**Background**

Cars with electronic injection and anti-lock brakes need their controllers shielded from voltage spikes, a failed regulator and a battery connected the wrong way round. We sell spare parts to workshops and owners and need a plug-in overvoltage protection relay for 12 V cars. It sits behind the battery and feeds the controllers while the ignition is on.

**Goals**

- Carry 10 A, with no more than 0.3 V lost from supply to output.
- Start to limit the voltage between 20 and 25 V, and absorb an alternator's load dump.
- Blow a fuse if the battery is reversed.
- Switch two outputs reliably from 9 V upwards, also when hot.
- Let the owner see that both fuses are in place, and change them without tools or loose parts. A fuse pulls out at 10 to 40 N; whatever covers the fuses opens at 3 to 15 N.
- Factory cost of 8 euros or less at 50,000 a year.

**Constraints**

- Fuses: two 10 A blade fuses, ISO 8820-3 type C.
- Harness: nine round pins, 10.5 mm long, in three columns 9 mm apart and three rows 10 and 14 mm apart. Eight are 4 mm thick. The middle one of the row set apart is 2.5 mm and keys the plug. In each column the two pins 10 mm apart share a circuit.
- Plugging: up to 100 N in all, push or pull, and up to 50 N on a single pin.
- Mounting: two M5 screws 44 mm apart on a flat panel, driven from above.
- Size when closed: 90 mm long including the pins, 62 mm across the mounting, 45 mm high from the panel.
- Mass: 110 g or less.
- Surroundings: -40 to +85 °C, vehicle vibration, and splashes, which must be kept off the fuses.

# The design

**What the numbers ask for**

Heat and low voltage together decide the relays. At 85 °C ambient I allow 50 °C for the unit's own heat, so the copper in a coil may reach 135 °C. Its resistance is then 1.45 times the value at 20 °C, and the relay must still close at 9 V.

The mechanical load comes from the plugs: 100 N either way. Solder must not carry it. The screws, 44 mm apart, limit the width. An M5 head needs about 5 mm round its axis, which leaves 34 mm for the body between them.

**A board along the unit, with pins and fuses at opposite ends**

The pins face the harness and the fuses face the owner, so they go at opposite ends. In a straight-sided body, a board lying across the unit behind the pins could be at most about 33 x 41 mm inside the brief's limits, or 1,350 mm². It would also need long bars to reach the fuses. A board along the unit is 51 x 29.6 mm, or 1,510 mm², and reaches from the pins to the fuse blades. I choose that one, in 1.6 mm FR4 with 70 µm copper on both sides.

It lies near the panel side, with 2.5 mm between its underside and the housing. The solder legs stick out 0.7 mm, which leaves 1.8 mm of air. The relays stand on its other face.

**An aluminium can between the screws**

A moulded box with 1.5 mm walls would be 33.8 mm wide for 30.8 mm inside, which leaves 0.1 mm beside each screw head. A can drawn from 0.6 mm aluminium needs only 32 mm. It also carries the roughly 2 W of loss to the bracket far better than plastic. The can is 32 x 35 mm, so each screw axis is 6 mm from its wall.

A separate 1.6 mm aluminium bracket is spot welded to it. Its joggle lifts the can clear of the panel. The can is drawn in stages, which asks for a soft alloy, round corners and holes pierced after drawing.

**Nine pins that do not load the solder**

The pins are cold-headed brass, pressed into a base of glass-filled nylon 3 mm thick. A push goes through each pin's collar into the base, then through the base's flange to the can's rim. A pull goes through the pin's riveted tail and the base to two tabs of the can, each 21 mm wide and folded into notches. Folded tabs save the screws that a bolted base would need, which serves the cost.

Stamped brass links, 0.8 mm thick, join the pins to the board. They are riveted against the pins' metal shoulders, so the rivet does not squeeze the nylon. Three long links each join the two pins of a shared circuit and step over the third pin. Three short links turn off sideways from that third pin, which keeps its rivet free for the tool.

**Relays that close hot at 9 V**

Ready-made relays are the obvious choice. A common 12 V type is rated to close at 7.2 V at 20 °C. With the copper at 135 °C that becomes 7.2 x 1.45 = 10.4 V, which misses the target. So the unit has its own two relays.

Each coil has 3,600 turns of 0.1 mm wire and 225 ohms. Hot, that is 327 ohms. At 9 V, less 0.9 V for the feed diode and transistor, it gives 8.1 / 327 x 3,600 = 89 ampere-turns. I estimate a pull of 4.2 N mm on the armature against 2.1 N mm from the spring, still to be tested.

A hinge pin, a return spring and a copper braid for each armature would be three parts. One leaf of beryllium copper, 0.1 mm thick, does all three jobs, and this saving is a direct answer to the cost aim. The armature rocks on the yoke's edge through 2.5°. At the contact, 15.3 mm from that edge, this is 0.67 mm: 0.42 mm of open gap and 0.25 mm of overtravel, which builds contact force. The pole is domed and nickel plated against sticking.

The bobbin is the relay's frame. Its cheeks hold the fixed contact's tongue on one side and the backstop on the other. The slots are alike on both sides, so one set of tools makes both relays.

**Fuses, clips and a lid that stays on**

Each blade goes into a tinned phosphor bronze fork. The forks for the two fuses stand one behind the other on the board. The two crests of a fork are staggered, so the punched slot is nowhere narrower than the 0.8 mm strip.

A moulded cap guides the fuses and stops their heads level with the top of its neck, where a nail can get under them. The cap is flame-retardant polycarbonate, because ABS would be close to softening at 85 °C plus the unit's heat. Two studs, heat staked inside the can, hold it.

A loose cover would get lost, so the lid is hinged, and it is clear so that the fuses show. A separate latch would add a part. Instead, an O-ring round the neck keeps splashes out, and its friction holds the lid shut. The cord is 1.5 mm in a room of 1.25 mm, a squeeze of about 17% before stretching thins it. The shut lid stands 0.2 mm above the fuses, so they cannot work loose.

**Making 50,000 a year**

This volume pays for progressive dies for the strip parts, moulds for the plastics, and cold heading for pins and cores. The iron parts are annealed after forming to recover their magnetic properties. Bought parts are the fuses, O-ring, silver contacts and electronics, including a 22 V load-dump suppressor rated at 2,200 W for 150 ms. The program leaves the electronics out.

**Order of assembly**

1. Press the pins into the base and rivet the links on, short ones first.
2. Build each relay and press its backstop in to a gauge, which sets the gap.
3. Solder relays and fuse clips to the board, then the board to the links.
4. Weld the bracket to the can, stake the cap on and fit the O-ring.
5. Slide the can over the works. A funnel and a key in the cap lead the board's end into a slot, where two ribs clamp it. Fold the tabs.
6. Push in the fuses, snap in the lid and test.

**Check against the brief**

The model that follows does not yet have the trip circuit called for below, and it cannot be released until it does.

- **10 A and 0.3 V:** to be tested. The leaf spring is about 1.1 milliohm by estimate, or 11 mV at 10 A.
- **Limiting from 20 to 25 V:** to be tested, since the limit of a nominal 22 V suppressor rises with its temperature. Its tolerance and its drift from -40 °C to the heat inside the housing must first be worked out against both ends of the range. So are the load dump and a reversed battery.
- **Closing at 9 V, hot:** to be tested. The spring's preload is 10° of forming, so one degree of error changes it by 10%.
- **Fuses:** both show through the lid: met. Whether the hinge's snap keeps the open lid on is to be tested. So is changing the fuses by hand, since only a head 2.5 mm high stands out to grip, and so is the pull-out force. At 11 to 12 N a prong and a friction of 0.2 to 0.3 it is 9 to 14 N, which may fall below the lower limit. The forks must be made stiffer or their gap narrower, to grip with at least 12.5 N a prong: 4 x 12.5 x 0.2 = 10 N.
- **Lid force of 3 to 15 N:** to be tested, as it depends on the O-ring's friction.
- **Plugs, 100 N:** to be tested. Folded tabs 10.5 mm wide would each see 50 x 1.7 / 0.63 = 135 MPa, against a yield of about 145. At 21 mm they see 135 / 2 = 68 MPa. On the bracket the force acts 19 mm above the ears and twists each with 950 N mm. In 1.2 mm sheet that would be about 132 MPa of shear, against a shear yield of about 110. At 1.6 mm it is 132 x (1.2 / 1.6)² = 74 MPa. The spot welds pull on a can wall only 0.6 mm thick, which a thicker bracket does not help, so they must still be tested at 100 N.
- **Single pin, 50 N:** to be tested. The riveted tail sees only 10 MPa. On the pins furthest from the panel the force acts 31 mm above the bracket and twists each ear with 775 N mm. That is about 61 MPa, where 1.2 mm sheet would see 108 MPa, close to yield.
- **Pins, fuses and screw holes:** met. Eight pins are 4 mm thick and the keying pin 2.5 mm, all 10.5 mm long, in columns 9 mm and rows 10 and 14 mm apart. The forks stand 9.3 mm apart, as type C blades do, and the 5.5 mm holes for M5 are 44 mm apart.
- **Size closed:** met, at 77.5 x 55 x 39.3 mm against 90 x 62 x 45 mm. The lid's swing needs another 32 mm beyond the end.
- **Mass:** not shown yet. The program states 96 g against a limit of 110 g, but draws neither the electronics nor the trip circuit. Their mass must be added up before release.
- **Temperature and vibration:** to be tested.
- **Splashes on the fuses:** to be tested. The can itself is not sealed, so the unit must not stand in water.
- **Cost:** not costed. The leaf spring, folded tabs, friction-held lid and shared relay tools serve it.

One weakness remains in the circuit. A lasting overvoltage that drives only 1 to 20 A through the suppressor may leave it shorted before the fuse melts. The unit then has to be replaced. Before it fails, the suppressor turns 22 V x 1 to 20 A, or 22 to 440 W, into heat inside a closed housing, which can start a fire. Protection against a failed regulator is therefore missed. A trip circuit must short the fused line and melt the fuse when an overvoltage outlasts a load dump; its delay and its room on the board have to be worked out, and it adds to the cost.

design.py (build123d, millimetres) builds the pieces and their assembly, and ends with product, the parts list, where each made piece names the folder of its shop programs. Its other words: bodies: what moves as one, the first standing still; joins: how the copies of a body hold; joints: a tree, each at 0 in the pose drawn; after: joints that move first; holds_by: the pair that keeps a setting, or hand, or load; stops: copies that meet at the end of a range; followers: pushed along until they touch; order: each copy with the way it comes from, and how far; show: about six seconds of the product at work; stands: false if it is held, hung or bolted down; mounted: what a wall, door or bench holds; comes_out: pulls right out; flexes: a piece that bends as the hinge; bends: pressed aside as the other moves; part_of: the larger machine; in_place: wound, tied or threaded where it sits; yearly: how many are made in a year; spec: the ratings, loads, sizes and flows of such a product; turn: leaves its place by turning; tools: tool points with their payload. Part 1 of 2:

FILE: design.py
"""Nine-pin overvoltage protection relay for cars, 12 V 10 A.

Housing pieces are built with Z along the unit, from the base's outer face to the lid, and Y toward the hinge.
The board and what stands on it are built with X along the unit and Z up from the board's top face.
"""
from math import radians, tan

from build123d import *


VOLTS, AMPS = 12, 10
DRAFT, ROOT_R = 0.6, 0.4
UP = (Align.CENTER, Align.CENTER, Align.MIN)
DOWN = (Align.CENTER, Align.CENTER, Align.MAX)

# Can and bracket
CAN_W, CAN_H, CAN_R, CAN_T = 32, 35, 2, 0.6
CAN_END, CAN_EDGE_R = 57.8, 1.8  # floor under the cap
TAB_W, TAB_REACH, TAB_SUNK = 21, 2.8, 0.1
EAR_T, EAR_W, EAR_SPAN, EAR_CLIP = 1.6, 15, 55, 1.5
EAR_AT, EAR_HOLE, EAR_PITCH = 23, 5.5, 44  # M5 screws
JOGGLE, JOGGLE_AT, JOGGLE_ANGLE = 1.5, 14, 35

# Base and pins: the car's round contacts of 4 and 2.5 mm
FLANGE_T, BASE_T, RIM_TOP, RIM_T, PLAY = 1.5, 3, 5, 1.2, 0.15
COLUMNS, ROWS = (9, 0, -9), (12, 2, -12)
GROOVE_W, GROOVE_DEEP, GROOVE_L = 1.2, 1, 29
PIN_D, THIN_D, PIN_L = 4, 2.5, 10.5
COLLAR_STEP, COLLAR_T = 0.6, 0.8
SEAT_D, SEAT_HOLE = 3.5, 3.48  # knurled in the base; the link is riveted on its shoulder, metal to metal
TAIL_D, TAIL_HOLE, TAIL_HEAD_D, TAIL_HEAD_T = 2.5, 2.6, 3.8, 0.8
THIN_AT = (COLUMNS[1], ROWS[2])
THICK_AT = [(x, y) for y in ROWS for x in COLUMNS if (x, y) != THIN_AT]

# Cap
SKIRT_PLAY = 0.25
CAP_FROM, CAP_TOP, DECK_TOP, SKIRT_T, CAP_R, CAP_EDGE_R = 50.5, 59, 60, 0.9, 1.6, 0.5
CAP_W, CAP_H = CAN_W + 2 * (SKIRT_PLAY + SKIRT_T), CAN_H + 2 * (SKIRT_PLAY + SKIRT_T)
HINGE_Y, HINGE_Z, PIVOT_D, PIVOT_HOLE, PIVOT_L = 15.9, 63.7, 2.3, 2.6, 5
LUGS, LUG_W, LUG_R, LUG_GAP = (12.5, -11.2), 3, 2.5, 0.25
NECK_TOP, NECK_INSET, NECK_BORE, NECK_SHIFT = 63, 1.6, 3.8, -0.15  # shifted away from the hinge, where the lid's rim swings inward
CORD, CORD_ROOM, GROOVE_INSET, NECK_LIP = 1.5, 1.7, 2.55, 1
CORD_Z = NECK_TOP - NECK_LIP - CORD_ROOM / 2
GUIDE_W, GUIDE_T, GUIDE_TOP, DECK_INSET = 5.6, 1.4, 65.2, 0.3
SCOOP_Y, SCOOP_L, SCOOP = -7.5, 10, 1.4
STUDS, STUD_D, STUD_HOLE, STUD_HEAD_D, STUD_HEAD_T = [(-9, 5), (9, 5)], 2.4, 2.8, 4.2, 0.9
WELL_END, WELL_T, WELL_Y, WINDOW_PLAY = 52.8, 1.3, (-16.1, -0.3), 0.3
GRIP_W, POCKET_LEAD = 9, 0.3
END_PLAY, SLOT_PLAY, FUNNEL, FUNNEL_L, CRUSH_R, CRUSH, KEY_W = 0.6, 0.25, 0.75, 1.5, 0.5, 0.1, 2

# Lid
LID_TOP, LID_T, LID_R, LID_Y, LID_FLAT = 67, 1.3, 15.5, -6, -19
ARCH_R, ARCH_TOP, BLEND_R = 19.5, 6, 6
APRON_T, APRON_END, BULGE_R, BULGE_END = 1.9, 13.1, 6.5, 15.8
SLOPE_FROM, RIBS, RIB_T = 1.5, (9, -6.8), 2.4
LIP_X, LIP_Y, LIP_L, LIP_T = 16.5, -8.3, 11.6, 1.6
TOOTH_W, TOOTH_END, TOOTH_TOP, HEEL, LID_EDGE_R = 1.1, 14, 62.8, 2, 0.6
LEAD_IN, LEAD_IN_L, BARB, BARB_NECK_D, BARB_NECK_L = 0.45, 0.75, 0.55, 1.7, 2.5
LID_FITTED, LID_BACK = 120, 245  # degrees open when its pivots slide in, and when it lies back on the cap

# Blade fuses, ISO 8820-3 type C
FUSE_YS = (-10.3, -3.8)
FUSE_W, FUSE_T, FUSE_HEAD, FUSE_L = 19.1, 5.1, 2.5, 18.8
BODY_W, BODY_T, BODY_L = 17.8, 4, 12.3
BLADE_W, BLADE_T, BLADE_PITCH = 5.2, 0.65, 9.3
POCKET_W, POCKET_T, FUSE_TOP = BODY_W + 0.4, BODY_T + 0.3, NECK_TOP + FUSE_HEAD

# Board and links
BOARD_Y, BOARD_T, BOARD_W, BOARD_END, NOTCH_L = -12.8, 1.6, 29.6, 56, 3.4
STRIP_T, STRIP_R, LEG_W, LEG_L, LEG_PLAY = 0.8, 0.8, 2.4, 2.3, 0.2
LINK_W, LINK_STEP_Y, LINK_X, SHOULDER_W, LINK_TAPER = 5.2, -3, 9, 3.6, 2
ARM_H, ARM_Y, ARM_X, EYE_PLAY = 3.6, -4.1, 7.8, 0.1

# Fuse clips, low and high, one behind the other on the middle of the blades
CLIP_Y, CLIP_XS, STEM_W, CLIP_LEG_W, CLIP_HOLE = BLADE_PITCH / 2, (39, 33.2), 4.4, 1.5, 1.7  # the legs' corners fill their holes
FORK_ROOTS, CRESTS, PRONG_TIPS = (39.2, 40.2), (50.2, 48.4), (52.4, 51.3)  # crests and tips of the lower and the upper prong
PRONG_H, PRONG_WAIST, PRONG_TIP, THROAT, MOUTH, CREST_L, GRIP_GAP = 2.15, 1.85, 1.95, 1.4, 2.7, 0.4, 0.25

# Relays, about the core's axis
RELAY_X, RELAY_YS = 21, (7.3, -7.3)
IRON_T, IRON_R, IRON_W = 1.5, 0.8, 8
YOKE_SEAT, YOKE_X, YOKE_NOSE, FOOT_X, FOOT_W, FOOT_SLOT = 4.3, 6.8, -3, -4.9, 4.4, 3.5
BACK_W, BACK_FROM, HORN_W, HORN_H = 13, 7.2, 2.3, 1.8
CORE_D, POLE_D, POLE_T, POLE_DOME = 4, 6.5, 1.05, 150
STUB_D, STUB_HOLE, STUB_HEAD_D, STUB_HEAD_T = 2.9, 3, 4.2, 0.7
BOBBIN_L, CHEEK_XS, CHEEK_Y, BORE_D, TUBE_D = 19.5, (-10.5, 6.1), 13.4, 4.2, 5.9
LOW_CHEEK, WINDING = 0.2, (1.4, 18)
RIB_W, RIB_L, RIB_Y, RIB_CRUSH = 0.6, 5, 3.2, 0.05
COIL_D, TURNS, WIRE_D, COIL_OHMS = 12, 3600, 0.1, 225  # at 9 V, with the winding at 135 C, it pulls with 4.2 N mm against the spring's 2.1
LEAD_X, LEAD_Y, LEAD_D, LEAD_SLOT = 2.4, 5.3, 0.4, 1
POSTS, POST_D, POST_HOLE, POST_GRIP, BOSS_D, BOSS_L = [(4.5, 5.4), (4.5, -5.4)], 1, 0.99, 2.2, 2.6, 1.8
POST_COLLAR_D, POST_COLLAR_T, POST_POINT, WRAP_Z, WRAP_L = 1.6, 0.4, 0.2, 0.6, 0.8
PEG_D, PEG_H, PEG_HOLE, PEG_HEAD_D = 1.8, 0.75, 1.9, 2.7
YOKE_PEG_Y, YOKE_PEG_Z = 4.5, 10  # out beside the winding, where an anvil 2.8 thick gets behind them
ARMATURE_NOSE, ARMATURE_PEG_X, ARMATURE_PEG_Y, LOBE_L, LOBE_Y, STROKE = -3.5, -1.5, 2.05, 2.3, 5.4, 2.5
LEAF_T, LEAF_R, LEAF_FOOT_W, LEAF_TIP_W, LEAF_PRELOAD, BLADE_FLEX = 0.1, 0.3, 12.4, 7, 10, 5  # 0.21 N mm a degree
CONTACT_X = -7.3  # the gap is 0.4 and the overtravel 0.25, against 0.6 N
CONTACT_D, CONTACT_H, CONTACT_DOME, SHANK_D, SHANK_HOLE, UPSET_D, UPSET_T = 4, 1, 8, 2, 2.1, 3, 0.55
TONGUE_W, TONGUE_WAIST, TONGUE_Y, TONGUE_TIP, TONGUE_TAPER, TONGUE_TIGHT, STRIP_TIGHT = 4.4, 3.4, 5.3, 2.4, 1.2, 0.1, 0.03

POLE_Z = YOKE_SEAT + BOBBIN_L + POLE_T  # the armature's underside, pulled in
PIVOT_X = YOKE_X + IRON_T - LEAF_R
LEAF_X, LEAF_FOOT, LEAF_TIP = YOKE_X + IRON_T + LEAF_T / 2, YOKE_PEG_Z - 2, CONTACT_X - 2.5
LIFTED = Pos(PIVOT_X, 0, POLE_Z) * Rot(0, STROKE, 0) * Pos(-PIVOT_X, 0, 0)  # the armature's underside at rest
MOVING_AT = LIFTED * Pos(CONTACT_X, 0, IRON_T) * Rot(180, 0, 0)
TONGUE_TOP = YOKE_SEAT + BOBBIN_L + STRIP_T  # it lies on the bobbin's upper cheek
BACKSTOP_TOP = (MOVING_AT * Pos(-UPSET_D / 2, 0, -LEAF_T - UPSET_T)).position.Z + STRIP_T
BACKSTOP_FOOT = YOKE_SEAT - TONGUE_TAPER - 0.3

# Leg holes in the board: x, y, length along x, length along y
SLOT_L, SLOT_W, POST_DRILL = LEG_W + 3 * LEG_PLAY, STRIP_T + 2 * LEG_PLAY, 1.25
OUTWARD = [(y, 1 if y > 0 else -1) for y in RELAY_YS]
LONG_HOLES = [(LINK_X, y, SLOT_W, SLOT_L) for y in COLUMNS]
SHORT_HOLES = [(ARM_X, y + ARM_Y, SLOT_L, SLOT_W) for y in COLUMNS]
TONGUE_HOLES = [(RELAY_X + CONTACT_X, y + side * TONGUE_Y, SLOT_L, SLOT_W) for y, side in OUTWARD]
FOOT_HOLES = [(RELAY_X + FOOT_X, y, IRON_T + 2 * LEG_PLAY, FOOT_SLOT) for y in RELAY_YS]
POST_HOLES = [(RELAY_X + u, y + v, POST_DRILL, POST_DRILL) for y in RELAY_YS for u, v in POSTS]
CLIP_HOLES = [(x + u * (STEM_W - CLIP_LEG_W) / 2, side * CLIP_Y, CLIP_HOLE, CLIP_HOLE) for x in CLIP_XS for side in (1, -1) for u in (-1, 1)]

AXIS_Z = EAR_T + JOGGLE + CAN_H / 2
UNIT = Pos(0, 0, AXIS_Z) * Plane.YZ.location
ON_BOARD = Pos(0, 0, AXIS_Z + BOARD_Y)


def strip(points, thickness, radius):
    """The edge of a bent strip, from the corners of its middle line."""
    with BuildSketch(mode=Mode.PRIVATE) as edge:
        with BuildLine():
            FilletPolyline(*points, radius=radius + thickness / 2)
        trace(line_width=thickness)
    return edge.sketch


def outline(corners):
    """A face from corners (x, y) or (x, y, radius)."""
    with BuildSketch(mode=Mode.PRIVATE) as face:
        Polygon(*[c[:2] for c in corners], align=None)
        for x, y, radius in (c for c in corners if len(c) == 3):
            fillet(face.vertices().sort_by_distance((x, y))[0], radius)
    return Face(face.face().outer_wire()) if face.face().normal_at().Z > 0 else -face.face()


def drafted(sketch, z0, z1, angle=DRAFT):
    """Prisms from z0 to z1 whose sides lean in; a negative angle leans them out."""
    foot = Plane((0, 0, z0), z_dir=(0, 0, z1 - z0))
    prisms = [Solid.extrude(Pos(0, 0, z0) * face, (0, 0, z1 - z0)) for face in sketch.faces()]
    return [prism.draft(prism.faces().filter_by(Plane.XY, reverse=True), foot, angle) for prism in prisms]


def mirrored(half):
    """Corners on the +x side, and their mirror images."""
    return half + [(-x, *rest) for x, *rest in half[::-1]]


def mirrored_y(half):
    """Corners on one side of the x axis, and their mirror images."""
    return half + [(x, -y, *rest) for x, y, *rest in half[::-1]]


def leg(x, y, width=LEG_W):
    """Corners of a solder leg that hangs from a shoulder at y."""
    return [(x - width / 2, y), (x - width / 2, y - LEG_L, 0.4), (x + width / 2, y - LEG_L, 0.4), (x + width / 2, y)]


def oval(inset):
    """The outline of the lid's cup, drawn in by inset."""
    with BuildSketch(mode=Mode.PRIVATE) as face:
        with Locations((0, LID_Y)):
            Circle(LID_R - inset)
        with Locations((0, ARCH_TOP - ARCH_R)):
            Circle(ARCH_R - inset, mode=Mode.INTERSECT)
        split(bisect_by=Plane.XZ.offset(-LID_FLAT - inset), keep=Keep.BOTTOM)
        fillet([v for v in face.vertices() if abs(v.Y - LID_Y) > 0.1], BLEND_R - inset)
    return face.sketch


def footprint(inset, bulge=True):
    """The lid's cup with the apron that reaches to the hinge."""
    with BuildSketch(mode=Mode.PRIVATE) as face:
        add(oval(inset))
        with Locations((0, (LID_Y + APRON_END) / 2)):
            Rectangle(2 * (LID_R - inset), APRON_END - LID_Y)
        if bulge:
            with Locations((0, BULGE_END - BULGE_R)):
                Circle(BULGE_R)
    return face.sketch


def make_can(folded=True):
    wall, low = (CAN_W - CAN_T) / 2, TAB_SUNK + CAN_T / 2
    with BuildPart() as can:
        with BuildSketch(Plane.XY.offset(FLANGE_T)):
            RectangleRounded(CAN_W, CAN_H, CAN_R)
        extrude(amount=CAN_END - FLANGE_T)
        fillet(can.edges().group_by(Axis.Z)[-1], CAN_EDGE_R)
        offset(amount=-CAN_T, openings=can.faces().sort_by(Axis.Z)[0])
        with BuildSketch(Plane.XY.offset(CAN_END)):  # window for the fuse well, holes for the cap's studs
            add(outline(WINDOW))
            with Locations(*STUDS):
                Circle(STUD_HOLE / 2)
        extrude(amount=-CAN_EDGE_R, mode=Mode.SUBTRACT)
        with BuildSketch(Plane.XZ):  # tabs that lock the base in
            tab = strip([(wall, FLANGE_T), (wall, low), (CAN_W / 2 - TAB_REACH, low)], CAN_T, CAN_T)
            if folded:
                add(tab)
            else:
                with Locations((wall, FLANGE_T)):
                    Rectangle(CAN_T, tab.area / CAN_T, align=(Align.CENTER, Align.MAX))
            mirror(about=Plane.YZ)
        extrude(amount=TAB_W / 2, both=True)
    return can.part


WELL_X = POCKET_W / 2 + WELL_T
WINDOW = mirrored([(WELL_X + WINDOW_PLAY, WELL_Y[0] - WINDOW_PLAY, 0.4), (WELL_X + WINDOW_PLAY, WELL_Y[1] + WINDOW_PLAY, 0.4)])
EAR_LINE = [(JOGGLE_AT, JOGGLE + EAR_T / 2), (JOGGLE_AT + JOGGLE / tan(radians(JOGGLE_ANGLE)), EAR_T / 2), (EAR_SPAN / 2, EAR_T / 2)]
BRACKET_LINE = [(-y, z) for y, z in EAR_LINE[::-1]] + EAR_LINE


def make_bracket():
    with BuildPart() as bracket:
        with BuildSketch(Plane.YZ):
            add(strip(BRACKET_LINE, EAR_T, EAR_T))
        extrude(amount=EAR_W / 2, both=True)
        chamfer([e for e in bracket.edges().filter_by(Axis.Z) if abs(e.center().Y) > EAR_PITCH / 2], EAR_CLIP)
        with GridLocations(0, EAR_PITCH, 1, 2):
            Hole(EAR_HOLE / 2)
    return bracket.part


def make_base():
    spigot_w, spigot_h = CAN_W - 2 * (CAN_T + PLAY), CAN_H - 2 * (CAN_T + PLAY)
    with BuildPart() as base:
        with BuildSketch():
            RectangleRounded(CAN_W, CAN_H, CAN_R)
        extrude(amount=FLANGE_T)
        with BuildSketch(Plane.XY.offset(FLANGE_T)):  # spigot and its rim
            RectangleRounded(spigot_w, spigot_h, CAN_R - CAN_T)
        extrude(amount=RIM_TOP - FLANGE_T, taper=2)
        with BuildSketch(Plane.XY.offset(BASE_T)):
            RectangleRounded(spigot_w - 2 * RIM_T, spigot_h - 2 * RIM_T, 0.5)
        extrude(amount=RIM_TOP - BASE_T, mode=Mode.SUBTRACT)
        fillet(base.faces().filter_by(Plane.XY).sort_by(Axis.Z)[-2].edges(), ROOT_R)
        with BuildSketch(Plane.XZ):  # notches for the can's tabs
            inner, floor = CAN_W / 2 - TAB_REACH - 0.3, TAB_SUNK + CAN_T
            add(outline([(inner, 0), (CAN_W, 0), (CAN_W, FLANGE_T), (spigot_w / 2, FLANGE_T), (spigot_w / 2, floor, CAN_T), (inner, floor)]))
            mirror(about=Plane.YZ)
        extrude(amount=TAB_W / 2 + 0.25, both=True, mode=Mode.SUBTRACT)
        with BuildSketch():  # creepage grooves between the terminals
            with GridLocations(COLUMNS[0], 0, 2, 1):
                Rectangle(GROOVE_W, GROOVE_L)
            with Locations((0, (ROWS[1] + ROWS[2]) / 2)):
                Rectangle(2 * COLUMNS[0] + PIN_D, GROOVE_W)
        extrude(amount=GROOVE_DEEP, mode=Mode.SUBTRACT)
        with BuildSketch(Plane.XY.offset(BASE_T)):  # two ribs keep the short links from turning
            with Locations((0, EYE_LOW - EYE_PLAY - RIM_T / 2), (0, ARM_TOP + EYE_PLAY + RIM_T / 2)):
                Rectangle(spigot_w - RIM_T, RIM_T)
        extrude(amount=STRIP_T)
        for places, d in ((THICK_AT, PIN_D), ([THIN_AT], SEAT_D)):
            with Locations(*[Pos(p) * Rot(180, 0, 0) for p in places]):
                CounterBoreHole(SEAT_HOLE / 2, d / 2 + COLLAR_STEP + PLAY, COLLAR_T)
    return base.part


def make_pin(d=PIN_D, riveted=True):
    grip = BASE_T + STRIP_T
    with BuildPart() as pin:
        Cylinder(d / 2, PIN_L, align=DOWN)
        fillet(pin.edges().sort_by(Axis.Z)[0], 0.35 * d)
        Cylinder(max(d, SEAT_D) / 2 + COLLAR_STEP, COLLAR_T, align=UP)
        Cylinder(SEAT_D / 2, BASE_T, align=UP)
        Cylinder(TAIL_D / 2, grip, align=UP)
        with Locations((0, 0, grip)):
            if riveted:
                Cylinder(TAIL_HEAD_D / 2, TAIL_HEAD_T, align=UP)
            else:
                Cylinder(TAIL_D / 2, TAIL_HEAD_T * (TAIL_HEAD_D / TAIL_D) ** 2, align=UP)
    return pin.part


def make_thin_pin(riveted=True):
    return make_pin(THIN_D, riveted)


# A long link joins a column's two upper pins and steps over the third; Y from the unit's axis
LONG_LINE = [(ROWS[0] + LINK_W / 2, BASE_T + STRIP_T / 2), (LINK_STEP_Y, BASE_T + STRIP_T / 2), (LINK_STEP_Y, LINK_X), (BOARD_Y - LEG_L, LINK_X)]


def make_long_link():
    with BuildPart() as link:
        with BuildSketch(Plane.YZ):
            add(strip(LONG_LINE, STRIP_T, STRIP_R))
        extrude(amount=LINK_W / 2, both=True)
        with BuildSketch():
            side = [(SHOULDER_W / 2, BOARD_Y), (LINK_W / 2, BOARD_Y + LINK_TAPER), (LINK_W / 2, LONG_LINE[0][0], 1)]
            add(outline(mirrored(side) + leg(0, BOARD_Y)))
            with Locations((0, ROWS[0]), (0, ROWS[1])):
                Circle(TAIL_HOLE / 2, mode=Mode.SUBTRACT)
        extrude(amount=2 * LINK_X, mode=Mode.INTERSECT)
    return link.part


# A short link turns off sideways, which leaves its rivet free for the tool; X from its pin
SHORT_LINE = [(LINK_W / 2, BASE_T + STRIP_T / 2), (ARM_Y, BASE_T + STRIP_T / 2), (ARM_Y, ARM_X + SHOULDER_W / 2)]
EYE_LOW, ARM_TOP = ROWS[2] - LINK_W / 2, BOARD_Y + ARM_H


def make_short_link():
    with BuildPart() as link:
        with BuildSketch(Plane.XZ.offset(-ARM_TOP)):
            add(strip(SHORT_LINE, STRIP_T, STRIP_R))
        extrude(amount=ARM_H)
        with BuildSketch(Plane.XY.offset(BASE_T)):  # eye
            add(outline(mirrored([(LINK_W / 2, EYE_LOW, 1), (LINK_W / 2, ARM_TOP)])))
        extrude(amount=STRIP_T)
        with BuildSketch(Plane((ARM_Y, 0, 0), x_dir=(0, 0, 1), z_dir=(-1, 0, 0))):
            add(outline(leg(ARM_X, BOARD_Y)))
        extrude(amount=STRIP_T / 2, both=True)
        with Locations((0, ROWS[2], BASE_T + STRIP_T)):
            Hole(TAIL_HOLE / 2, STRIP_T)
    return link.part


NOTCH = [(BOARD_END, -KEY_W), (BOARD_END - KEY_W / 2, -KEY_W / 2 - 0.1), (BOARD_END - NOTCH_L, -KEY_W / 2 - 0.1, 1)]  # for the cap's key
BOARD = mirrored_y([(RIM_TOP, -BOARD_W / 2), (BOARD_END, -BOARD_W / 2), *NOTCH])


def make_board():
    with BuildPart() as board:
        with BuildSketch():
            add(outline(BOARD))
            for x, y, along, across in LONG_HOLES + SHORT_HOLES + TONGUE_HOLES + FOOT_HOLES:
                with Locations((x, y)):
                    SlotOverall(max(along, across), min(along, across), rotation=90 * (across > along), mode=Mode.SUBTRACT)
            for x, y, d, _ in POST_HOLES + CLIP_HOLES:
                with Locations((x, y)):
                    Circle(d / 2, mode=Mode.SUBTRACT)
        extrude(amount=BOARD_T)
    return board.part


def clip_corners(level):
    """A fork on a stem with two legs. The blade spreads it by 0.4, against 11 to 12 N; the crests are staggered, so the slot is nowhere narrower than the strip is thick."""
    stem, root, mid = CLIP_XS[level], FORK_ROOTS[level], FUSE_YS[level] - BOARD_Y
    back, front = stem - STEM_W / 2, stem + STEM_W / 2
    lower, upper = ([(crest - 2, PRONG_WAIST), (tip, PRONG_TIP, 0.25), (tip, MOUTH / 2, 0.25), (crest + CREST_L / 2, GRIP_GAP / 2, 0.5),
                     (crest - CREST_L / 2, GRIP_GAP / 2, 0.5), (crest - 1, THROAT / 2), (root, THROAT / 2, 0.6)] for crest, tip in zip(CRESTS, PRONG_TIPS))
    fork = [(x, mid - z, *r) for x, z, *r in lower] + [(x, mid + z, *r) for x, z, *r in upper[::-1]]
    legs = (leg(back + CLIP_LEG_W / 2, 0, CLIP_LEG_W) + leg(front - CLIP_LEG_W / 2, 0, CLIP_LEG_W))[1:-1]
    under = [(front, mid - PRONG_H, 1), (root, mid - PRONG_H)] if root > front else [(front, mid - PRONG_H, 0.3)]
    return [(x - stem, *rest) for x, *rest in [*legs, *under, *fork, (root, mid + PRONG_H), (back, mid + PRONG_H, 1)]]


def make_low_clip(level=0):
    with BuildPart() as clip:
        with BuildSketch():
            add(outline(clip_corners(level)))
        extrude(amount=STRIP_T)
    return clip.part


def make_high_clip():
    return make_low_clip(1)


YOKE_LINE = [(FOOT_X, 0), (FOOT_X, YOKE_SEAT - IRON_T / 2), (YOKE_X + IRON_T / 2, YOKE_SEAT - IRON_T / 2), (YOKE_X + IRON_T / 2, BACK_FROM)]
BACK = mirrored([(BACK_W / 2, BACK_FROM, 0.8), (BACK_W / 2, POLE_Z + HORN_H, 0.8), (BACK_W / 2 - HORN_W, POLE_Z + HORN_H, 0.8), (BACK_W / 2 - HORN_W, POLE_Z)])


def make_yoke(staked=True):  # the armature rocks between its horns
    with BuildPart() as yoke:
        with BuildSketch(Plane.XZ):
            add(strip(YOKE_LINE, IRON_T, IRON_R))
        extrude(amount=IRON_W / 2, both=True)
        with Locations((YOKE_NOSE, 0)), GridLocations(0, FOOT_W + IRON_W, 1, 2):
            Box(IRON_W, IRON_W, YOKE_SEAT, align=(Align.MAX, Align.CENTER, Align.MIN), mode=Mode.SUBTRACT)
        with BuildSketch(Plane.YZ.offset(YOKE_X)):
            add(outline(BACK))
        with BuildSketch(Plane.YZ.offset(FOOT_X - IRON_T / 2)):
            add(outline(leg(0, 0)))
        extrude(amount=IRON_T)
        Hole(STUB_HOLE / 2)
        add(make_pegs(Plane((YOKE_X + IRON_T, 0, YOKE_PEG_Z), x_dir=(0, 0, -1), z_dir=(1, 0, 0)), YOKE_PEG_Y, staked))
        with Locations(Plane((YOKE_X, 0, YOKE_PEG_Z), x_dir=(0, 0, -1), z_dir=(1, 0, 0))), GridLocations(0, 2 * YOKE_PEG_Y, 1, 2):
            Cylinder(PEG_D / 2, PEG_H, align=UP, mode=Mode.SUBTRACT)
    return yoke.part


def make_pegs(plane, y, staked):
    """Two half-sheared pegs that are staked over the leaf spring."""
    with BuildPart(plane, mode=Mode.PRIVATE) as pegs:
        with GridLocations(0, 2 * y, 1, 2):
            Cylinder(PEG_D / 2, LEAF_T if staked else PEG_H, align=UP)
            if staked:
                with Locations((0, 0, LEAF_T)):
                    Cylinder(PEG_HEAD_D / 2, (PEG_H - LEAF_T) * (PEG_D / PEG_HEAD_D) ** 2, align=UP)
    return pegs.part


LOBE_END = YOKE_X - 0.2  # two lobes stand before the horns and keep the armature from sliding back under shock
ARMATURE = mirrored_y([(ARMATURE_NOSE, -IRON_W / 2, 0.8), (LOBE_END - LOBE_L, -IRON_W / 2), (LOBE_END - LOBE_L, -LOBE_Y, 0.5),
                       (LOBE_END, -LOBE_Y, 0.5), (LOBE_END, -IRON_W / 2), (PIVOT_X, -IRON_W / 2)])


def make_armature(staked=True):
    with BuildPart() as armature:
        with BuildSketch():
            add(outline(ARMATURE))
        extrude(amount=IRON_T)
        add(make_pegs(Plane((ARMATURE_PEG_X, 0, IRON_T)), ARMATURE_PEG_Y, staked))
        with Locations((ARMATURE_PEG_X, 0)), GridLocations(0, 2 * ARMATURE_PEG_Y, 1, 2):
            Cylinder(PEG_D / 2, PEG_H, align=UP, mode=Mode.SUBTRACT)
    return armature.part


def make_core(riveted=True):  # the pole stops the armature, and is domed so that it cannot stick
    with BuildPart() as core:
        with Locations((0, 0, BOBBIN_L)):
            Cylinder(POLE_D / 2, POLE_T, align=UP)
        with Locations((0, 0, BOBBIN_L + POLE_T - POLE_DOME)):
            Sphere(POLE_DOME, mode=Mode.INTERSECT)
        Cylinder(CORE_D / 2, BOBBIN_L, align=UP)
        Cylinder(STUB_D / 2, IRON_T, align=DOWN)
        with Locations((0, 0, -IRON_T)):
            if riveted:
                Cylinder(STUB_HEAD_D / 2, STUB_HEAD_T, align=DOWN)
            else:
                Cylinder(STUB_D / 2, STUB_HEAD_T * (STUB_HEAD_D / STUB_D) ** 2, align=DOWN)
    return core.part


def make_bobbin():  # the relay's frame: both cheeks hold the tongue and the backstop
    with BuildPart() as bobbin:
        for low, high, width in ((LOW_CHEEK, WINDING[0], TONGUE_WAIST), (WINDING[1], BOBBIN_L, TONGUE_W)):
            with BuildSketch(Plane.XY.offset(low)):
                with Locations((sum(CHEEK_XS) / 2, 0)):
                    RectangleRounded(CHEEK_XS[1] - CHEEK_XS[0], CHEEK_Y, 1)
                with Locations((CONTACT_X, TONGUE_Y), (CONTACT_X, -TONGUE_Y)):
                    Rectangle(width - TONGUE_TIGHT, STRIP_T - STRIP_TIGHT, mode=Mode.SUBTRACT)
            extrude(amount=high - low)
        with BuildSketch(Plane.YZ.offset(CONTACT_X)):  # room for the tongue's bend
            inner = TONGUE_Y - (STRIP_T - STRIP_TIGHT) / 2
            add(outline([(inner, BOBBIN_L - STRIP_R), (inner, BOBBIN_L), (inner - STRIP_R, BOBBIN_L)]))
            mirror(about=Plane.YZ)
        extrude(amount=(TONGUE_W - TONGUE_TIGHT) / 2, both=True, mode=Mode.SUBTRACT)
        with Locations((CONTACT_X, 0, BOBBIN_L)):  # and for its rivet
            Hole(UPSET_D / 2 + 0.3, UPSET_T + 0.1)
        with Locations((LEAD_X, 0, WINDING[0])):  # the wire's ends leave by a groove and two notches in the lower cheek
            Box(LEAD_SLOT, CHEEK_Y, LEAD_D, align=DOWN, mode=Mode.SUBTRACT)
            with GridLocations(0, CHEEK_Y, 1, 2):
                Box(LEAD_SLOT, CHEEK_Y - 2 * LEAD_Y + LEAD_SLOT, WINDING[0], align=DOWN, mode=Mode.SUBTRACT)
        with Locations((0, 0, LOW_CHEEK)):
            Cylinder(TUBE_D / 2, BOBBIN_L - LOW_CHEEK, align=UP)
            with GridLocations(0, 2 * RIB_Y, 1, 2):  # ribs that crush on the yoke and hold the upper cheek against the pole
                Box(RIB_L, RIB_W, LOW_CHEEK + RIB_CRUSH, align=DOWN)
            with Locations(*POSTS):  # bosses for the coil pins straddle the yoke
                Cone(BOSS_D / 2 - 0.1, BOSS_D / 2 - 0.04, LOW_CHEEK + BOSS_L, align=DOWN)
        with Locations(*[(x, y, -BOSS_L) for x, y in POSTS]):
            Cylinder(POST_HOLE / 2, POST_GRIP, align=UP, mode=Mode.SUBTRACT)
        with Locations(*[Pos(0, 0, BOBBIN_L / 2) * Rot(turn, 0, 0) for turn in (0, 180)]):  # the bore opens toward both ends
            Cone(BORE_D / 2, BORE_D / 2 + BOBBIN_L / 2 * tan(radians(DRAFT)), BOBBIN_L / 2, align=UP, mode=Mode.SUBTRACT)
    return bobbin.part


POST_TOP = YOKE_SEAT - BOSS_L + POST_GRIP


def make_coil_pin():  # its knurled end is pressed into the bobbin from below; its collar stands on the board
    with BuildPart() as pin:
        Cylinder(POST_D / 2, LEG_L, align=DOWN)
        Cylinder(POST_D / 2, POST_TOP, align=UP)
        chamfer(pin.edges().filter_by(GeomType.CIRCLE), POST_POINT)
        Cylinder(POST_COLLAR_D / 2, POST_COLLAR_T, align=UP)
    return pin.part


def make_coil():
    wrap = WRAP_Z - YOKE_SEAT - WINDING[0]
    with BuildPart() as coil:
        Cylinder(COIL_D / 2, WINDING[1] - WINDING[0], align=UP)
        Hole(TUBE_D / 2)
        with Locations((LEAD_X, LEAD_Y), (LEAD_X, -LEAD_Y)):  # both wire ends, wrapped round their pins below the bobbin and drawn thick
            Cylinder(LEAD_D / 2 - 0.05, -wrap, align=DOWN)
        with BuildSketch(Plane.XY.offset(wrap)):
            with Locations(*[((x + LEAD_X) / 2, y) for x, y in POSTS]):
                Rectangle(POSTS[0][0] - LEAD_X + LEAD_D, LEAD_D + 0.2)
            with Locations(*POSTS):
                Circle(POST_D / 2 + 0.3)
                Circle(POST_D / 2 + 0.02, mode=Mode.SUBTRACT)
        extrude(amount=WRAP_L)
    return coil.part


LEAF_END = (LIFTED * Pos(LEAF_TIP, 0, IRON_T + LEAF_T / 2)).position
LEAF_LINE = [(LEAF_X, LEAF_FOOT), (LEAF_X, LEAF_END.Z - (LEAF_X - LEAF_END.X) * tan(radians(STROKE))), (LEAF_END.X, LEAF_END.Z)]
LEAF_BACK = [(LEAF_FOOT_W / 2, LEAF_FOOT, 0.8), (LEAF_FOOT_W / 2, YOKE_PEG_Z + 2), (IRON_W / 2, POLE_Z - 3)]
LEAF_BLADE = [(ARMATURE_NOSE, IRON_W / 2), (LEAF_TIP, LEAF_TIP_W / 2, 1.5)]


def make_leaf_spring():  # hinge, return spring and contact blade in one, of a grade that conducts half as well as copper (C17410)
    with BuildPart() as leaf:
        with BuildSketch(Plane.XZ):
            add(strip(LEAF_LINE, LEAF_T, LEAF_R))
        extrude(amount=IRON_W / 2, both=True)
        with BuildSketch(Plane(LIFTED)):
            add(outline(mirrored_y([(2 * LEAF_X, IRON_W / 2), *LEAF_BLADE])))
            with Locations((ARMATURE_PEG_X, ARMATURE_PEG_Y), (ARMATURE_PEG_X, -ARMATURE_PEG_Y)):
                Circle(PEG_HOLE / 2, mode=Mode.SUBTRACT)
            with Locations((CONTACT_X, 0)):
                Circle(SHANK_HOLE / 2, mode=Mode.SUBTRACT)
        extrude(amount=POLE_Z, both=True, mode=Mode.INTERSECT)
        with BuildSketch(Plane.YZ.offset(LEAF_X)):
            add(outline(mirrored(LEAF_BACK)))
        extrude(amount=LEAF_T / 2, both=True)
        with Locations(Plane.YZ.offset(LEAF_X)), Locations((YOKE_PEG_Y, YOKE_PEG_Z), (-YOKE_PEG_Y, YOKE_PEG_Z)):
            Cylinder(PEG_HOLE / 2, 2 * LEAF_T, mode=Mode.SUBTRACT)
    return leaf.part


def make_contact(grip):  # silver-faced rivet, headed over behind a strip of thickness grip
    with BuildPart() as contact:
        Cylinder(CONTACT_D / 2, CONTACT_H, align=UP)
        with Locations((0, 0, CONTACT_H - CONTACT_DOME)):
            Sphere(CONTACT_DOME, mode=Mode.INTERSECT)
        Cylinder(SHANK_D / 2, grip, align=DOWN)
        with Locations((0, 0, -grip)):
            Cylinder(UPSET_D / 2, UPSET_T, align=DOWN)
    return contact.part


def bridge_line(foot, top):
    return [(TONGUE_Y, foot), (TONGUE_Y, top - STRIP_T / 2), (-TONGUE_TIP, top - STRIP_T / 2)]


def bridge_edge(foot):
    """One edge of the tongue or backstop, which widens below each cheek and is pressed edgewise into both."""
    upper = BACKSTOP_FOOT + WINDING[1] - LOW_CHEEK
    taper = [(LEG_W / 2, BACKSTOP_FOOT), (TONGUE_WAIST / 2, BACKSTOP_FOOT + TONGUE_TAPER), (TONGUE_WAIST / 2, upper), (TONGUE_W / 2, upper + TONGUE_TAPER)]
    return [(LEG_W / 2, foot, 0.4), *taper] if foot < BACKSTOP_FOOT else taper


def make_backstop(foot=BACKSTOP_FOOT, top=BACKSTOP_TOP):  # pressed in to a gauge, which sets the contact gap
    with BuildPart() as stop:
        with BuildSketch(Plane.YZ):
            add(strip(bridge_line(foot, top), STRIP_T, STRIP_R))
        extrude(amount=TONGUE_W / 2, both=True)
        fillet(stop.edges().filter_by(Axis.Z).group_by(Axis.Y)[0], 1)
        with BuildSketch(Plane.XZ):
            add(outline(mirrored([*bridge_edge(foot), (TONGUE_W / 2, top)])))
        extrude(amount=CHEEK_Y, both=True, mode=Mode.INTERSECT)
    return stop.part


def make_contact_tongue():
    with BuildPart() as tongue:
        add(make_backstop(-LEG_L, TONGUE_TOP))
        Hole(SHANK_HOLE / 2)
    return tongue.part


def make_cap(staked=True):
    shoulder = CAP_TOP - CAP_EDGE_R - 0.1
    with BuildPart() as cap:
        with BuildSketch(Plane.XY.offset(CAP_FROM)):
            RectangleRounded(CAP_W, CAP_H, CAP_R)
        extrude(amount=CAP_TOP - CAP_FROM, taper=DRAFT)
        top = Pos(0, 0, -shoulder) * section(section_by=Plane.XY.offset(shoulder), mode=Mode.PRIVATE).face()
        fillet(cap.edges().group_by(Axis.Z)[-1], CAP_EDGE_R)
        with BuildSketch(Plane.XY.offset(CAP_FROM)):
            RectangleRounded(CAP_W - 2 * SKIRT_T, CAP_H - 2 * SKIRT_T, CAP_R - SKIRT_T)
        extrude(amount=CAN_END - CAP_FROM, taper=DRAFT, mode=Mode.SUBTRACT)
        fillet(cap.faces().filter_by(Plane.XY).sort_by(Axis.Z)[1].edges(), ROOT_R)
        with BuildSketch(mode=Mode.PRIVATE) as deck:  # deck that the lid shuts on, and a pad beside the outer lug
            add(footprint(DECK_INSET))
            with Locations((LUGS[0], APRON_END - 1)):
                Rectangle(CAP_W, CAP_H, align=(Align.MIN, Align.MIN))
            add(top, mode=Mode.INTERSECT)
        add(drafted(deck.sketch, shoulder, DECK_TOP))
        with Locations(*[Pos(side * CAP_W / 2, SCOOP_Y, CAP_TOP) * Rot(0, 45, 0) for side in (1, -1)]):  # finger scoops
            Box(SCOOP, SCOOP_L, SCOOP, mode=Mode.SUBTRACT)
        with Locations(*[(x, 0) for x in LUGS]):
            add(make_knuckle(shoulder, top.bounding_box().max.Y - HINGE_Y))
        with Locations(*[Pos(x, HINGE_Y, HINGE_Z) * Rot(0, 90, 0) for x in LUGS]):
            Cylinder(PIVOT_HOLE / 2, LUG_W + 1, mode=Mode.SUBTRACT)
        with BuildPart() as neck:  # round the fuses
            with BuildSketch(Plane((0, NECK_SHIFT, DECK_TOP))):
                add(oval(NECK_INSET))
            extrude(amount=NECK_TOP - DECK_TOP)
            chamfer(neck.edges().group_by(Axis.Z)[-1], 0.3)
        with BuildSketch(Plane.XY.offset(CORD_Z)):  # groove for the O-ring
            add(oval(LID_T))
            add(oval(GROOVE_INSET), mode=Mode.SUBTRACT)
        extrude(amount=CORD_ROOM / 2, both=True, mode=Mode.SUBTRACT)
        add(drafted(oval(NECK_BORE), DECK_TOP, NECK_TOP, -DRAFT), mode=Mode.SUBTRACT)
        with BuildSketch(Plane.XY.offset(NECK_TOP)):  # tongue that leads the lid on
            with Locations((0, LID_FLAT + NECK_BORE - GUIDE_T / 2 - 0.25)):
                Rectangle(GUIDE_W, GUIDE_T)
        extrude(amount=GUIDE_TOP - NECK_TOP, taper=3)
        with BuildSketch(Plane.XY.offset(DECK_TOP)):  # ribs guide the fuses and stop their heads; the middle is left open for a nail or puller
            with Locations((0, sum(FUSE_YS) / 2)):
                Rectangle(2 * LID_R, FUSE_YS[1] - FUSE_YS[0] + POCKET_T + 2 * WELL_T)
            with Locations(*[(0, y) for y in FUSE_YS]):
                Rectangle(2 * LID_R, POCKET_T, mode=Mode.SUBTRACT)
                Rectangle(2 * LID_R, WELL_T)
            Rectangle(GRIP_W, CAP_H, mode=Mode.SUBTRACT)
            add(oval(NECK_BORE - 0.3), mode=Mode.INTERSECT)
        extrude(amount=NECK_TOP - DECK_TOP)
        with BuildSketch(mode=Mode.PRIVATE) as well:  # well that guides the fuses
            with Locations((0, sum(WELL_Y) / 2)):
                Rectangle(2 * WELL_X, WELL_Y[1] - WELL_Y[0])
        add(drafted(well.sketch, CAN_END, WELL_END))
        with BuildSketch(mode=Mode.PRIVATE) as pockets:
            with Locations(*[(0, y) for y in FUSE_YS]):
                Rectangle(POCKET_W, POCKET_T)
        add(drafted(pockets.sketch, CAN_END, NECK_TOP, -DRAFT), mode=Mode.SUBTRACT)
        with BuildSketch(Plane.YZ):  # their lead-ins
            with Locations(*[(y, NECK_TOP) for y in FUSE_YS]):
                add(outline(mirrored([(POCKET_T / 2, -2 * POCKET_LEAD), (POCKET_T / 2 + POCKET_LEAD, 0)])))
        extrude(amount=POCKET_W / 2, both=True, mode=Mode.SUBTRACT)
        with BuildSketch(mode=Mode.PRIVATE) as mouths:  # the lower pocket opens into the board's slot
            add(pockets.sketch)
            with Locations((0, FUSE_YS[0])):
                Rectangle(POCKET_W, FUSE_YS[0] - BOARD_Y + BOARD_T / 2, align=(Align.CENTER, Align.MAX))
        add(drafted(mouths.sketch, CAN_END, WELL_END, -DRAFT), mode=Mode.SUBTRACT)
        floor, lip = BOARD_END + END_PLAY, BOARD_Y - BOARD_T - SLOT_PLAY
        with BuildSketch(Plane.YZ):  # slot for the board's end
            add(outline([(lip, WELL_END), (BOARD_Y, WELL_END), (BOARD_Y, floor), (lip, floor)]))
        extrude(amount=WELL_X, both=True, mode=Mode.SUBTRACT)
        with Locations((0, lip + SLOT_PLAY + CRUSH - CRUSH_R, WELL_END + FUNNEL_L / 2)), GridLocations(2 * WELL_X - WELL_T, 0, 2, 1):  # two ribs crush under the board and clamp it
            Cylinder(CRUSH_R, floor - WELL_END - FUNNEL_L / 2, align=UP)
        with BuildSketch(Plane.YZ):  # funnel
            slope = FUNNEL / FUNNEL_L
            add(outline([(lip - FUNNEL, WELL_END), (BOARD_Y + FUNNEL, WELL_END), ((lip + BOARD_Y) / 2, WELL_END + FUNNEL_L + (BOARD_Y - lip) / 2 / slope)]))
        extrude(amount=WELL_X, both=True, mode=Mode.SUBTRACT)
        with Locations((0, lip - FUNNEL, CAN_END)):  # a key sets the board sideways
            Box(KEY_W, BOARD_Y - lip + FUNNEL, CAN_END - BOARD_END + NOTCH_L - KEY_W / 2 - END_PLAY, align=(Align.CENTER, Align.MIN, Align.MAX))
        with Locations(*[(x, y, CAN_END) for x, y in STUDS]):  # heat staked inside the can
            Cylinder(STUD_D / 2, CAN_T, align=DOWN)
            with Locations((0, 0, -CAN_T)):
                if staked:
                    Cylinder(STUD_HEAD_D / 2, STUD_HEAD_T, align=DOWN)
                else:
                    Cylinder(STUD_D / 2, STUD_HEAD_T * (STUD_HEAD_D / STUD_D) ** 2, align=DOWN)
    return cap.part


def make_knuckle(foot, radius=LUG_R):
    """A round-topped hinge lug that rises from z = foot."""
    with BuildPart(mode=Mode.PRIVATE) as lug:
        with BuildSketch(Plane.XY.offset(foot)):
            with Locations((0, HINGE_Y)):
                Rectangle(LUG_W, 2 * radius)
        extrude(amount=HINGE_Z + radius - foot, taper=DRAFT)
        fillet(lug.edges().filter_by(Axis.X).group_by(Axis.Z)[-1], radius - 0.15)
    return lug.part


KNUCKLES = [x - LUG_W - LUG_GAP for x in LUGS]
SLOPE = Plane((0, SLOPE_FROM, LID_TOP), x_dir=(1, 0, 0), z_dir=(0, LID_TOP - DECK_TOP - APRON_T - 0.3, APRON_END - SLOPE_FROM))


def make_pivot(barbed):
    """A hinge pin along Z, from the middle of its knuckle; the lid lies toward -X."""
    tip, catch = LUG_W / 2 + PIVOT_L, 1.5 * LUG_W + 2 * LUG_GAP
    with BuildPart(mode=Mode.PRIVATE) as pivot:
        Cylinder(PIVOT_D / 2, catch - BARB_NECK_L if barbed else tip, align=UP)
        if barbed:  # the inner pin's head is set off to one side; the pin bends by 0.25 and snaps through its lug, so that the open lid stays on
            with BuildSketch(Plane.XY.offset(catch - BARB_NECK_L)):
                Circle(PIVOT_D / 2)
            with BuildSketch(Plane(((BARB_NECK_D - PIVOT_D) / 2, 0, catch))):
                Circle(BARB_NECK_D / 2)
            loft()
            with Locations((-BARB, 0, catch)):
                Cone(PIVOT_D / 2, PIVOT_D / 2 - ROOT_R, tip - catch, align=UP)
        fillet(pivot.edges().sort_by(Axis.Z)[-1], ROOT_R)
    return pivot.part


def make_lid():
    with BuildPart() as lid:
        add(drafted(footprint(0, bulge=False), DECK_TOP, LID_TOP))
        fillet(lid.edges().group_by(Axis.Z)[-1], LID_EDGE_R)
        split(bisect_by=SLOPE, keep=Keep.BOTTOM)
        with BuildSketch(mode=Mode.PRIVATE) as bays:  # between the four gussets
            with Locations((0, ARCH_TOP)):
                Rectangle(2 * (LID_R - LID_T), 2 * (ARCH_TOP - LID_Y - 2))
            add(oval(0.05), mode=Mode.SUBTRACT)
            with Locations(*[(x, 0) for x in RIBS]):
                Rectangle(RIB_T, CAP_H, mode=Mode.SUBTRACT)
        add(drafted(bays.sketch, DECK_TOP + APRON_T, LID_TOP, -DRAFT), mode=Mode.SUBTRACT)
        with BuildSketch(Plane.XY.offset(DECK_TOP)):
            with Locations((0, BULGE_END - BULGE_R)):
                Circle(BULGE_R)
            split(bisect_by=Plane.XZ.offset(1 - APRON_END), keep=Keep.BOTTOM)
        extrude(amount=APRON_T)
        with BuildSketch(Plane.YZ.offset(LUGS[0] + LUG_W / 2 + LUG_GAP)):  # tooth beside the outer lug
            add(outline([(APRON_END - 1, DECK_TOP), (TOOTH_END, DECK_TOP), (TOOTH_END, DECK_TOP + LIP_T), (APRON_END, TOOTH_TOP), (APRON_END - 1, TOOTH_TOP)]))
        extrude(amount=TOOTH_W)
        with BuildSketch(Plane.XY.offset(DECK_TOP)):  # finger lips
            with Locations((0, LIP_Y)):
                Rectangle(2 * LIP_X, LIP_L)
            chamfer(vertices(), 1.2)
        extrude(amount=LIP_T)
        for x in KNUCKLES:
            knuckle = make_knuckle(DECK_TOP)
            add(Pos(x, 0, 0) * knuckle.chamfer(HEEL, None, [knuckle.edges().group_by(Axis.Z)[0].sort_by(Axis.Y)[-1]]))
            with BuildSketch(Plane.XY.offset(DECK_TOP)):
                with Locations((x, APRON_END)):
                    Rectangle(LUG_W - 0.2, 2 * LUG_R)
            extrude(amount=APRON_T + 1)
            with Locations(Plane.YZ.offset(x)), Locations((HINGE_Y, HINGE_Z)):
                add(make_pivot(barbed=x == KNUCKLES[1]))
        with BuildPart(mode=Mode.SUBTRACT):
            with BuildSketch(Plane.XY.offset(DECK_TOP)):
                add(oval(LID_T))
            hollow = extrude(amount=LID_TOP - LID_T - DECK_TOP, taper=DRAFT)
            fillet(hollow.edges().group_by(Axis.Z)[-1], ROOT_R)
            split(bisect_by=SLOPE.offset(-LID_T), keep=Keep.BOTTOM)
        rim = lid.faces().sort_by(Axis.Z)[0]
        chamfer(rim.inner_wires()[0].edges(), LEAD_IN, LEAD_IN_L, reference=rim)
    return lid.part


def make_o_ring():
    with BuildPart() as ring:
        path = (Pos(0, 0, CORD_Z) * oval(GROOVE_INSET - CORD / 2)).wire()
        with BuildSketch(Plane(path @ 0, z_dir=path % 0)):
            Circle(CORD / 2)
        sweep(path=path)
    return ring.part


def make_fuse():
    with BuildPart() as fuse:
        with BuildSketch():
            RectangleRounded(FUSE_W, FUSE_T, 0.8)
        extrude(amount=-FUSE_HEAD)
        Box(BODY_W, BODY_T, BODY_L, align=DOWN)
        Box(BLADE_PITCH - BLADE_W - 0.8, BODY_T - 1, BODY_L + 3, align=DOWN)
        with GridLocations(BLADE_PITCH, 0, 2, 1):
            Box(BLADE_W, BLADE_T, FUSE_L, align=DOWN)
        chamfer(fuse.edges().filter_by(Axis.X).group_by(Axis.Z)[0], 0.25)
        with GridLocations(BLADE_PITCH + 1.7, 0, 2, 1):  # test points
            Box(1.8, 1.6, 0.8, align=DOWN, mode=Mode.SUBTRACT)
    return fuse.part

RELAYS = [ON_BOARD * Pos(RELAY_X, y) for y in RELAY_YS]
SIDES = [r * Pos(CONTACT_X, 0) * Rot(0, 0, 90 - 90 * side) for r, (_, side) in zip(RELAYS, OUTWARD)]

if __name__ == "__main__":
    pin, long_link, short_link, low_clip, high_clip, fuse = make_pin(), make_long_link(), make_short_link(), make_low_clip(), make_high_clip(), make_fuse()
    yoke, core, bobbin, coil, coil_pin = make_yoke(), make_core(), make_bobbin(), make_coil(), make_coil_pin()
    armature, leaf, tongue, backstop = make_armature(), make_leaf_spring(), make_contact_tongue(), make_backstop()
    moving, fixed = make_contact(LEAF_T), make_contact(STRIP_T)
    assembly = Compound(children=[
        UNIT * make_can(),  # Can-1
        Pos(EAR_AT, 0, 0) * make_bracket(),  # Bracket-1
        UNIT * make_base(),  # Base-1
        *[UNIT * Pos(p) * pin for p in THICK_AT],  # Pin
        UNIT * Pos(THIN_AT) * make_thin_pin(),  # Thin pin-1
        *[UNIT * Pos(x, 0) * long_link for x in COLUMNS],  # Long link
        *[UNIT * Pos(x, 0) * short_link for x in COLUMNS],  # Short link
        ON_BOARD * Pos(0, 0, -BOARD_T) * make_board(),  # Board-1
        *[ON_BOARD * Pos(CLIP_XS[0], side * CLIP_Y + STRIP_T / 2) * Rot(90, 0, 0) * low_clip for side in (1, -1)],  # Low fuse clip
        *[ON_BOARD * Pos(CLIP_XS[1], side * CLIP_Y + STRIP_T / 2) * Rot(90, 0, 0) * high_clip for side in (1, -1)],  # High fuse clip
        *[r * yoke for r in RELAYS],  # Yoke
        *[r * Pos(0, 0, YOKE_SEAT) * core for r in RELAYS],  # Core
        *[r * Pos(0, 0, YOKE_SEAT) * bobbin for r in RELAYS],  # Bobbin
        *[r * Pos(0, 0, YOKE_SEAT + WINDING[0]) * coil for r in RELAYS],  # Coil
        *[r * Pos(x, y) * coil_pin for r in RELAYS for x, y in POSTS],  # Coil pin
        *[r * LIFTED * armature for r in RELAYS],  # Armature
        *[r * leaf for r in RELAYS],  # Leaf spring
        *[r * MOVING_AT * moving for r in RELAYS],  # Moving contact
        *[s * Pos(0, 0, TONGUE_TOP) * fixed for s in SIDES],  # Fixed contact
        *[s * tongue for s in SIDES],  # Contact tongue
        *[s * Rot(0, 0, 180) * backstop for s in SIDES],  # Backstop
        UNIT * make_cap(),  # Cap-1
        UNIT * make_o_ring(),  # O-ring-1
        UNIT * make_lid(),  # Lid-1
        *[UNIT * Pos(0, y, FUSE_TOP) * fuse for y in FUSE_YS],  # Fuse
    ])


def made(folder, material, finish, **more):
    return {"folder": folder, "material": material, "finish": finish, **more}


def at(place, *point):
    return list((place * Pos(*point)).position)


def put(*copies, way, travel):
    return {"put": list(copies), "from": way, "travel": travel}


def copies(name, count):
    return [f"{name}-{k + 1}" for k in range(count)]


PINS_END, LID_END, ABOVE, BELOW = [-1, 0, 0], [1, 0, 0], [0, 0, 1], [0, 0, -1]
CONTACT = {"material": "copper", "finish": "silver", "grams": 0.16}  # silver-nickel on copper, bought straight and drawn as headed over
HINGE = at(UNIT, 0, HINGE_Y, HINGE_Z)
LINKS, CLIPS = copies("Long link", 3) + copies("Short link", 3), copies("Low fuse clip", 2) + copies("High fuse clip", 2)
RIVETED = list(zip(copies("Pin", 8) + ["Thin pin-1"], 2 * LINKS[:3] + ["Short link-1", "Short link-3", "Short link-2"]))

product = {
    "name": "Automotive overvoltage protection relay",
    "yearly": 50000,
    "part_of": "car",
    "stands": False,
    "mounted": ["Bracket-1"],
    "spec": {"volts": VOLTS, "amps": AMPS, "ka": 1, "watts_lost": 2, "size": [PIN_L + LID_TOP, EAR_SPAN, None], "grams": 96,
             "use": "vehicle", "ambient": 85, "celsius": [-40, 85],
             "mates": [["Bracket-1", f"holes {EAR_PITCH}"], ["Pin-1", "round contact 4"], ["Thin pin-1", "round contact 2.5"],
                       ["Low fuse clip-1", "blade fuse ISO 8820-3 C"], ["High fuse clip-1", "blade fuse ISO 8820-3 C"]],
             "loads": [{"on": "Pin-1", "newtons": 50, "way": PINS_END}, {"on": "Fuse-1", "newtons": 40, "way": PINS_END},
                       *[{"on": "Base-1", "newtons": 100, "way": way} for way in (PINS_END, LID_END)]],
             "swap": {"pull": LID_END, "grip": "Can-1", "release": "two M5 screws", "live": False, "tools": True}},
    "pieces": {
        "Can": made("can", "aluminium 3003-H14", "aluminium", set=True),
        "Bracket": made("bracket", "aluminium 5052-H32", "aluminium"),
        "Base": made("base", "PA6-GF30 V0", "#b4b6a2 plastic"),
        "Pin": made("pin", "brass C260", "nickel", set=True),
        "Thin pin": made("thin_pin", "brass C260", "nickel", set=True),
        "Long link": made("long_link", "brass C260", "tin"),
        "Short link": made("short_link", "brass C260", "tin"),
        "Board": made("board", "FR4", "green"),
        "Low fuse clip": made("low_fuse_clip", "phosphor bronze", "tin", flexible=True),
        "High fuse clip": made("high_fuse_clip", "phosphor bronze", "tin", flexible=True),
        "Yoke": made("yoke", "steel DC01", "tin", set=True),
        "Core": made("core", "cold-heading steel C10C", "nickel", set=True),
        "Bobbin": made("bobbin", "PBT-GF30 V0", "#e8e2cc plastic"),
        "Coil": made("coil", "copper winding", "copper"),
        "Coil pin": made("coil_pin", "brass C260", "tin"),
        "Armature": made("armature", "steel DC01", "nickel", set=True),
        "Leaf spring": made("leaf_spring", "beryllium copper", "copper", flexible=True),
        "Moving contact": {"bought": "silver-nickel contact 10 A, head 4 x 1, shank 2 x 1.4, as headed over", **CONTACT},
        "Fixed contact": {"bought": "silver-nickel contact 10 A, head 4 x 1, shank 2 x 2, as headed over", **CONTACT},
        "Contact tongue": made("contact_tongue", "brass C260", "tin"),
        "Backstop": made("backstop", "brass C260", "tin"),
        "Cap": made("cap", "PC V0", "#c8302c plastic", set=True),
        "O-ring": {"bought": "O-ring 23 x 1.5, 50 Shore A", "material": "rubber EPDM", "finish": "black rubber", "grams": 0.15},
        "Lid": made("lid", "PC", "clear"),
        "Fuse": {"bought": "blade fuse 10 A 32 V, ISO 8820-3 type C", "material": "zinc", "finish": "#c02028 plastic", "grams": 1.4},  # zinc blades in a nylon body
    },
    "bodies": {"frame": ["Can-1"], "lid": ["Lid-1"],
               **{f"fuse {k}": [f"Fuse-{k}"] for k in (1, 2)},
               **{f"armature {k}": [f"Armature-{k}"] for k in (1, 2)},
               **{f"contact {k}": [f"Moving contact-{k}"] for k in (1, 2)}},
    "joins": [
        ["Bracket-1", "Can-1", "weld"],  # four spot welds
        ["Cap-1", "Can-1", "stake"],  # two studs, heat staked
        ["Can-1", "Base-1", "stake"],  # two tabs are folded over, not upset
        *[join for pin, link in RIVETED for join in ([pin, "Base-1", "press"], [pin, link, "stake"])],
        *[[c, "Board-1", "solder"] for c in LINKS + CLIPS + copies("Yoke", 2) + copies("Coil pin", 4) + copies("Contact tongue", 2)],
        ["Lid-1", "Cap-1", "snap"],  # the inner pivot, through its lug
        ["Board-1", "Cap-1", "press"],  # on the slot's crush ribs
        *[[f"{a}-{k}", f"{b}-{k}", how] for k in (1, 2) for a, b, how in (
            ("Core", "Yoke", "stake"), ("Coil", "Bobbin", "linked"), ("Yoke", "Leaf spring", "stake"), ("Armature", "Leaf spring", "stake"),
            ("Moving contact", "Leaf spring", "stake"), ("Fixed contact", "Contact tongue", "stake"),
            ("Contact tongue", "Bobbin", "press"), ("Backstop", "Bobbin", "press"))],
        *[[f"Coil pin-{n + 1}", f"{b}-{n // 2 + 1}", how] for n in range(4) for b, how in (("Bobbin", "press"), ("Coil", "solder"))],
    ],
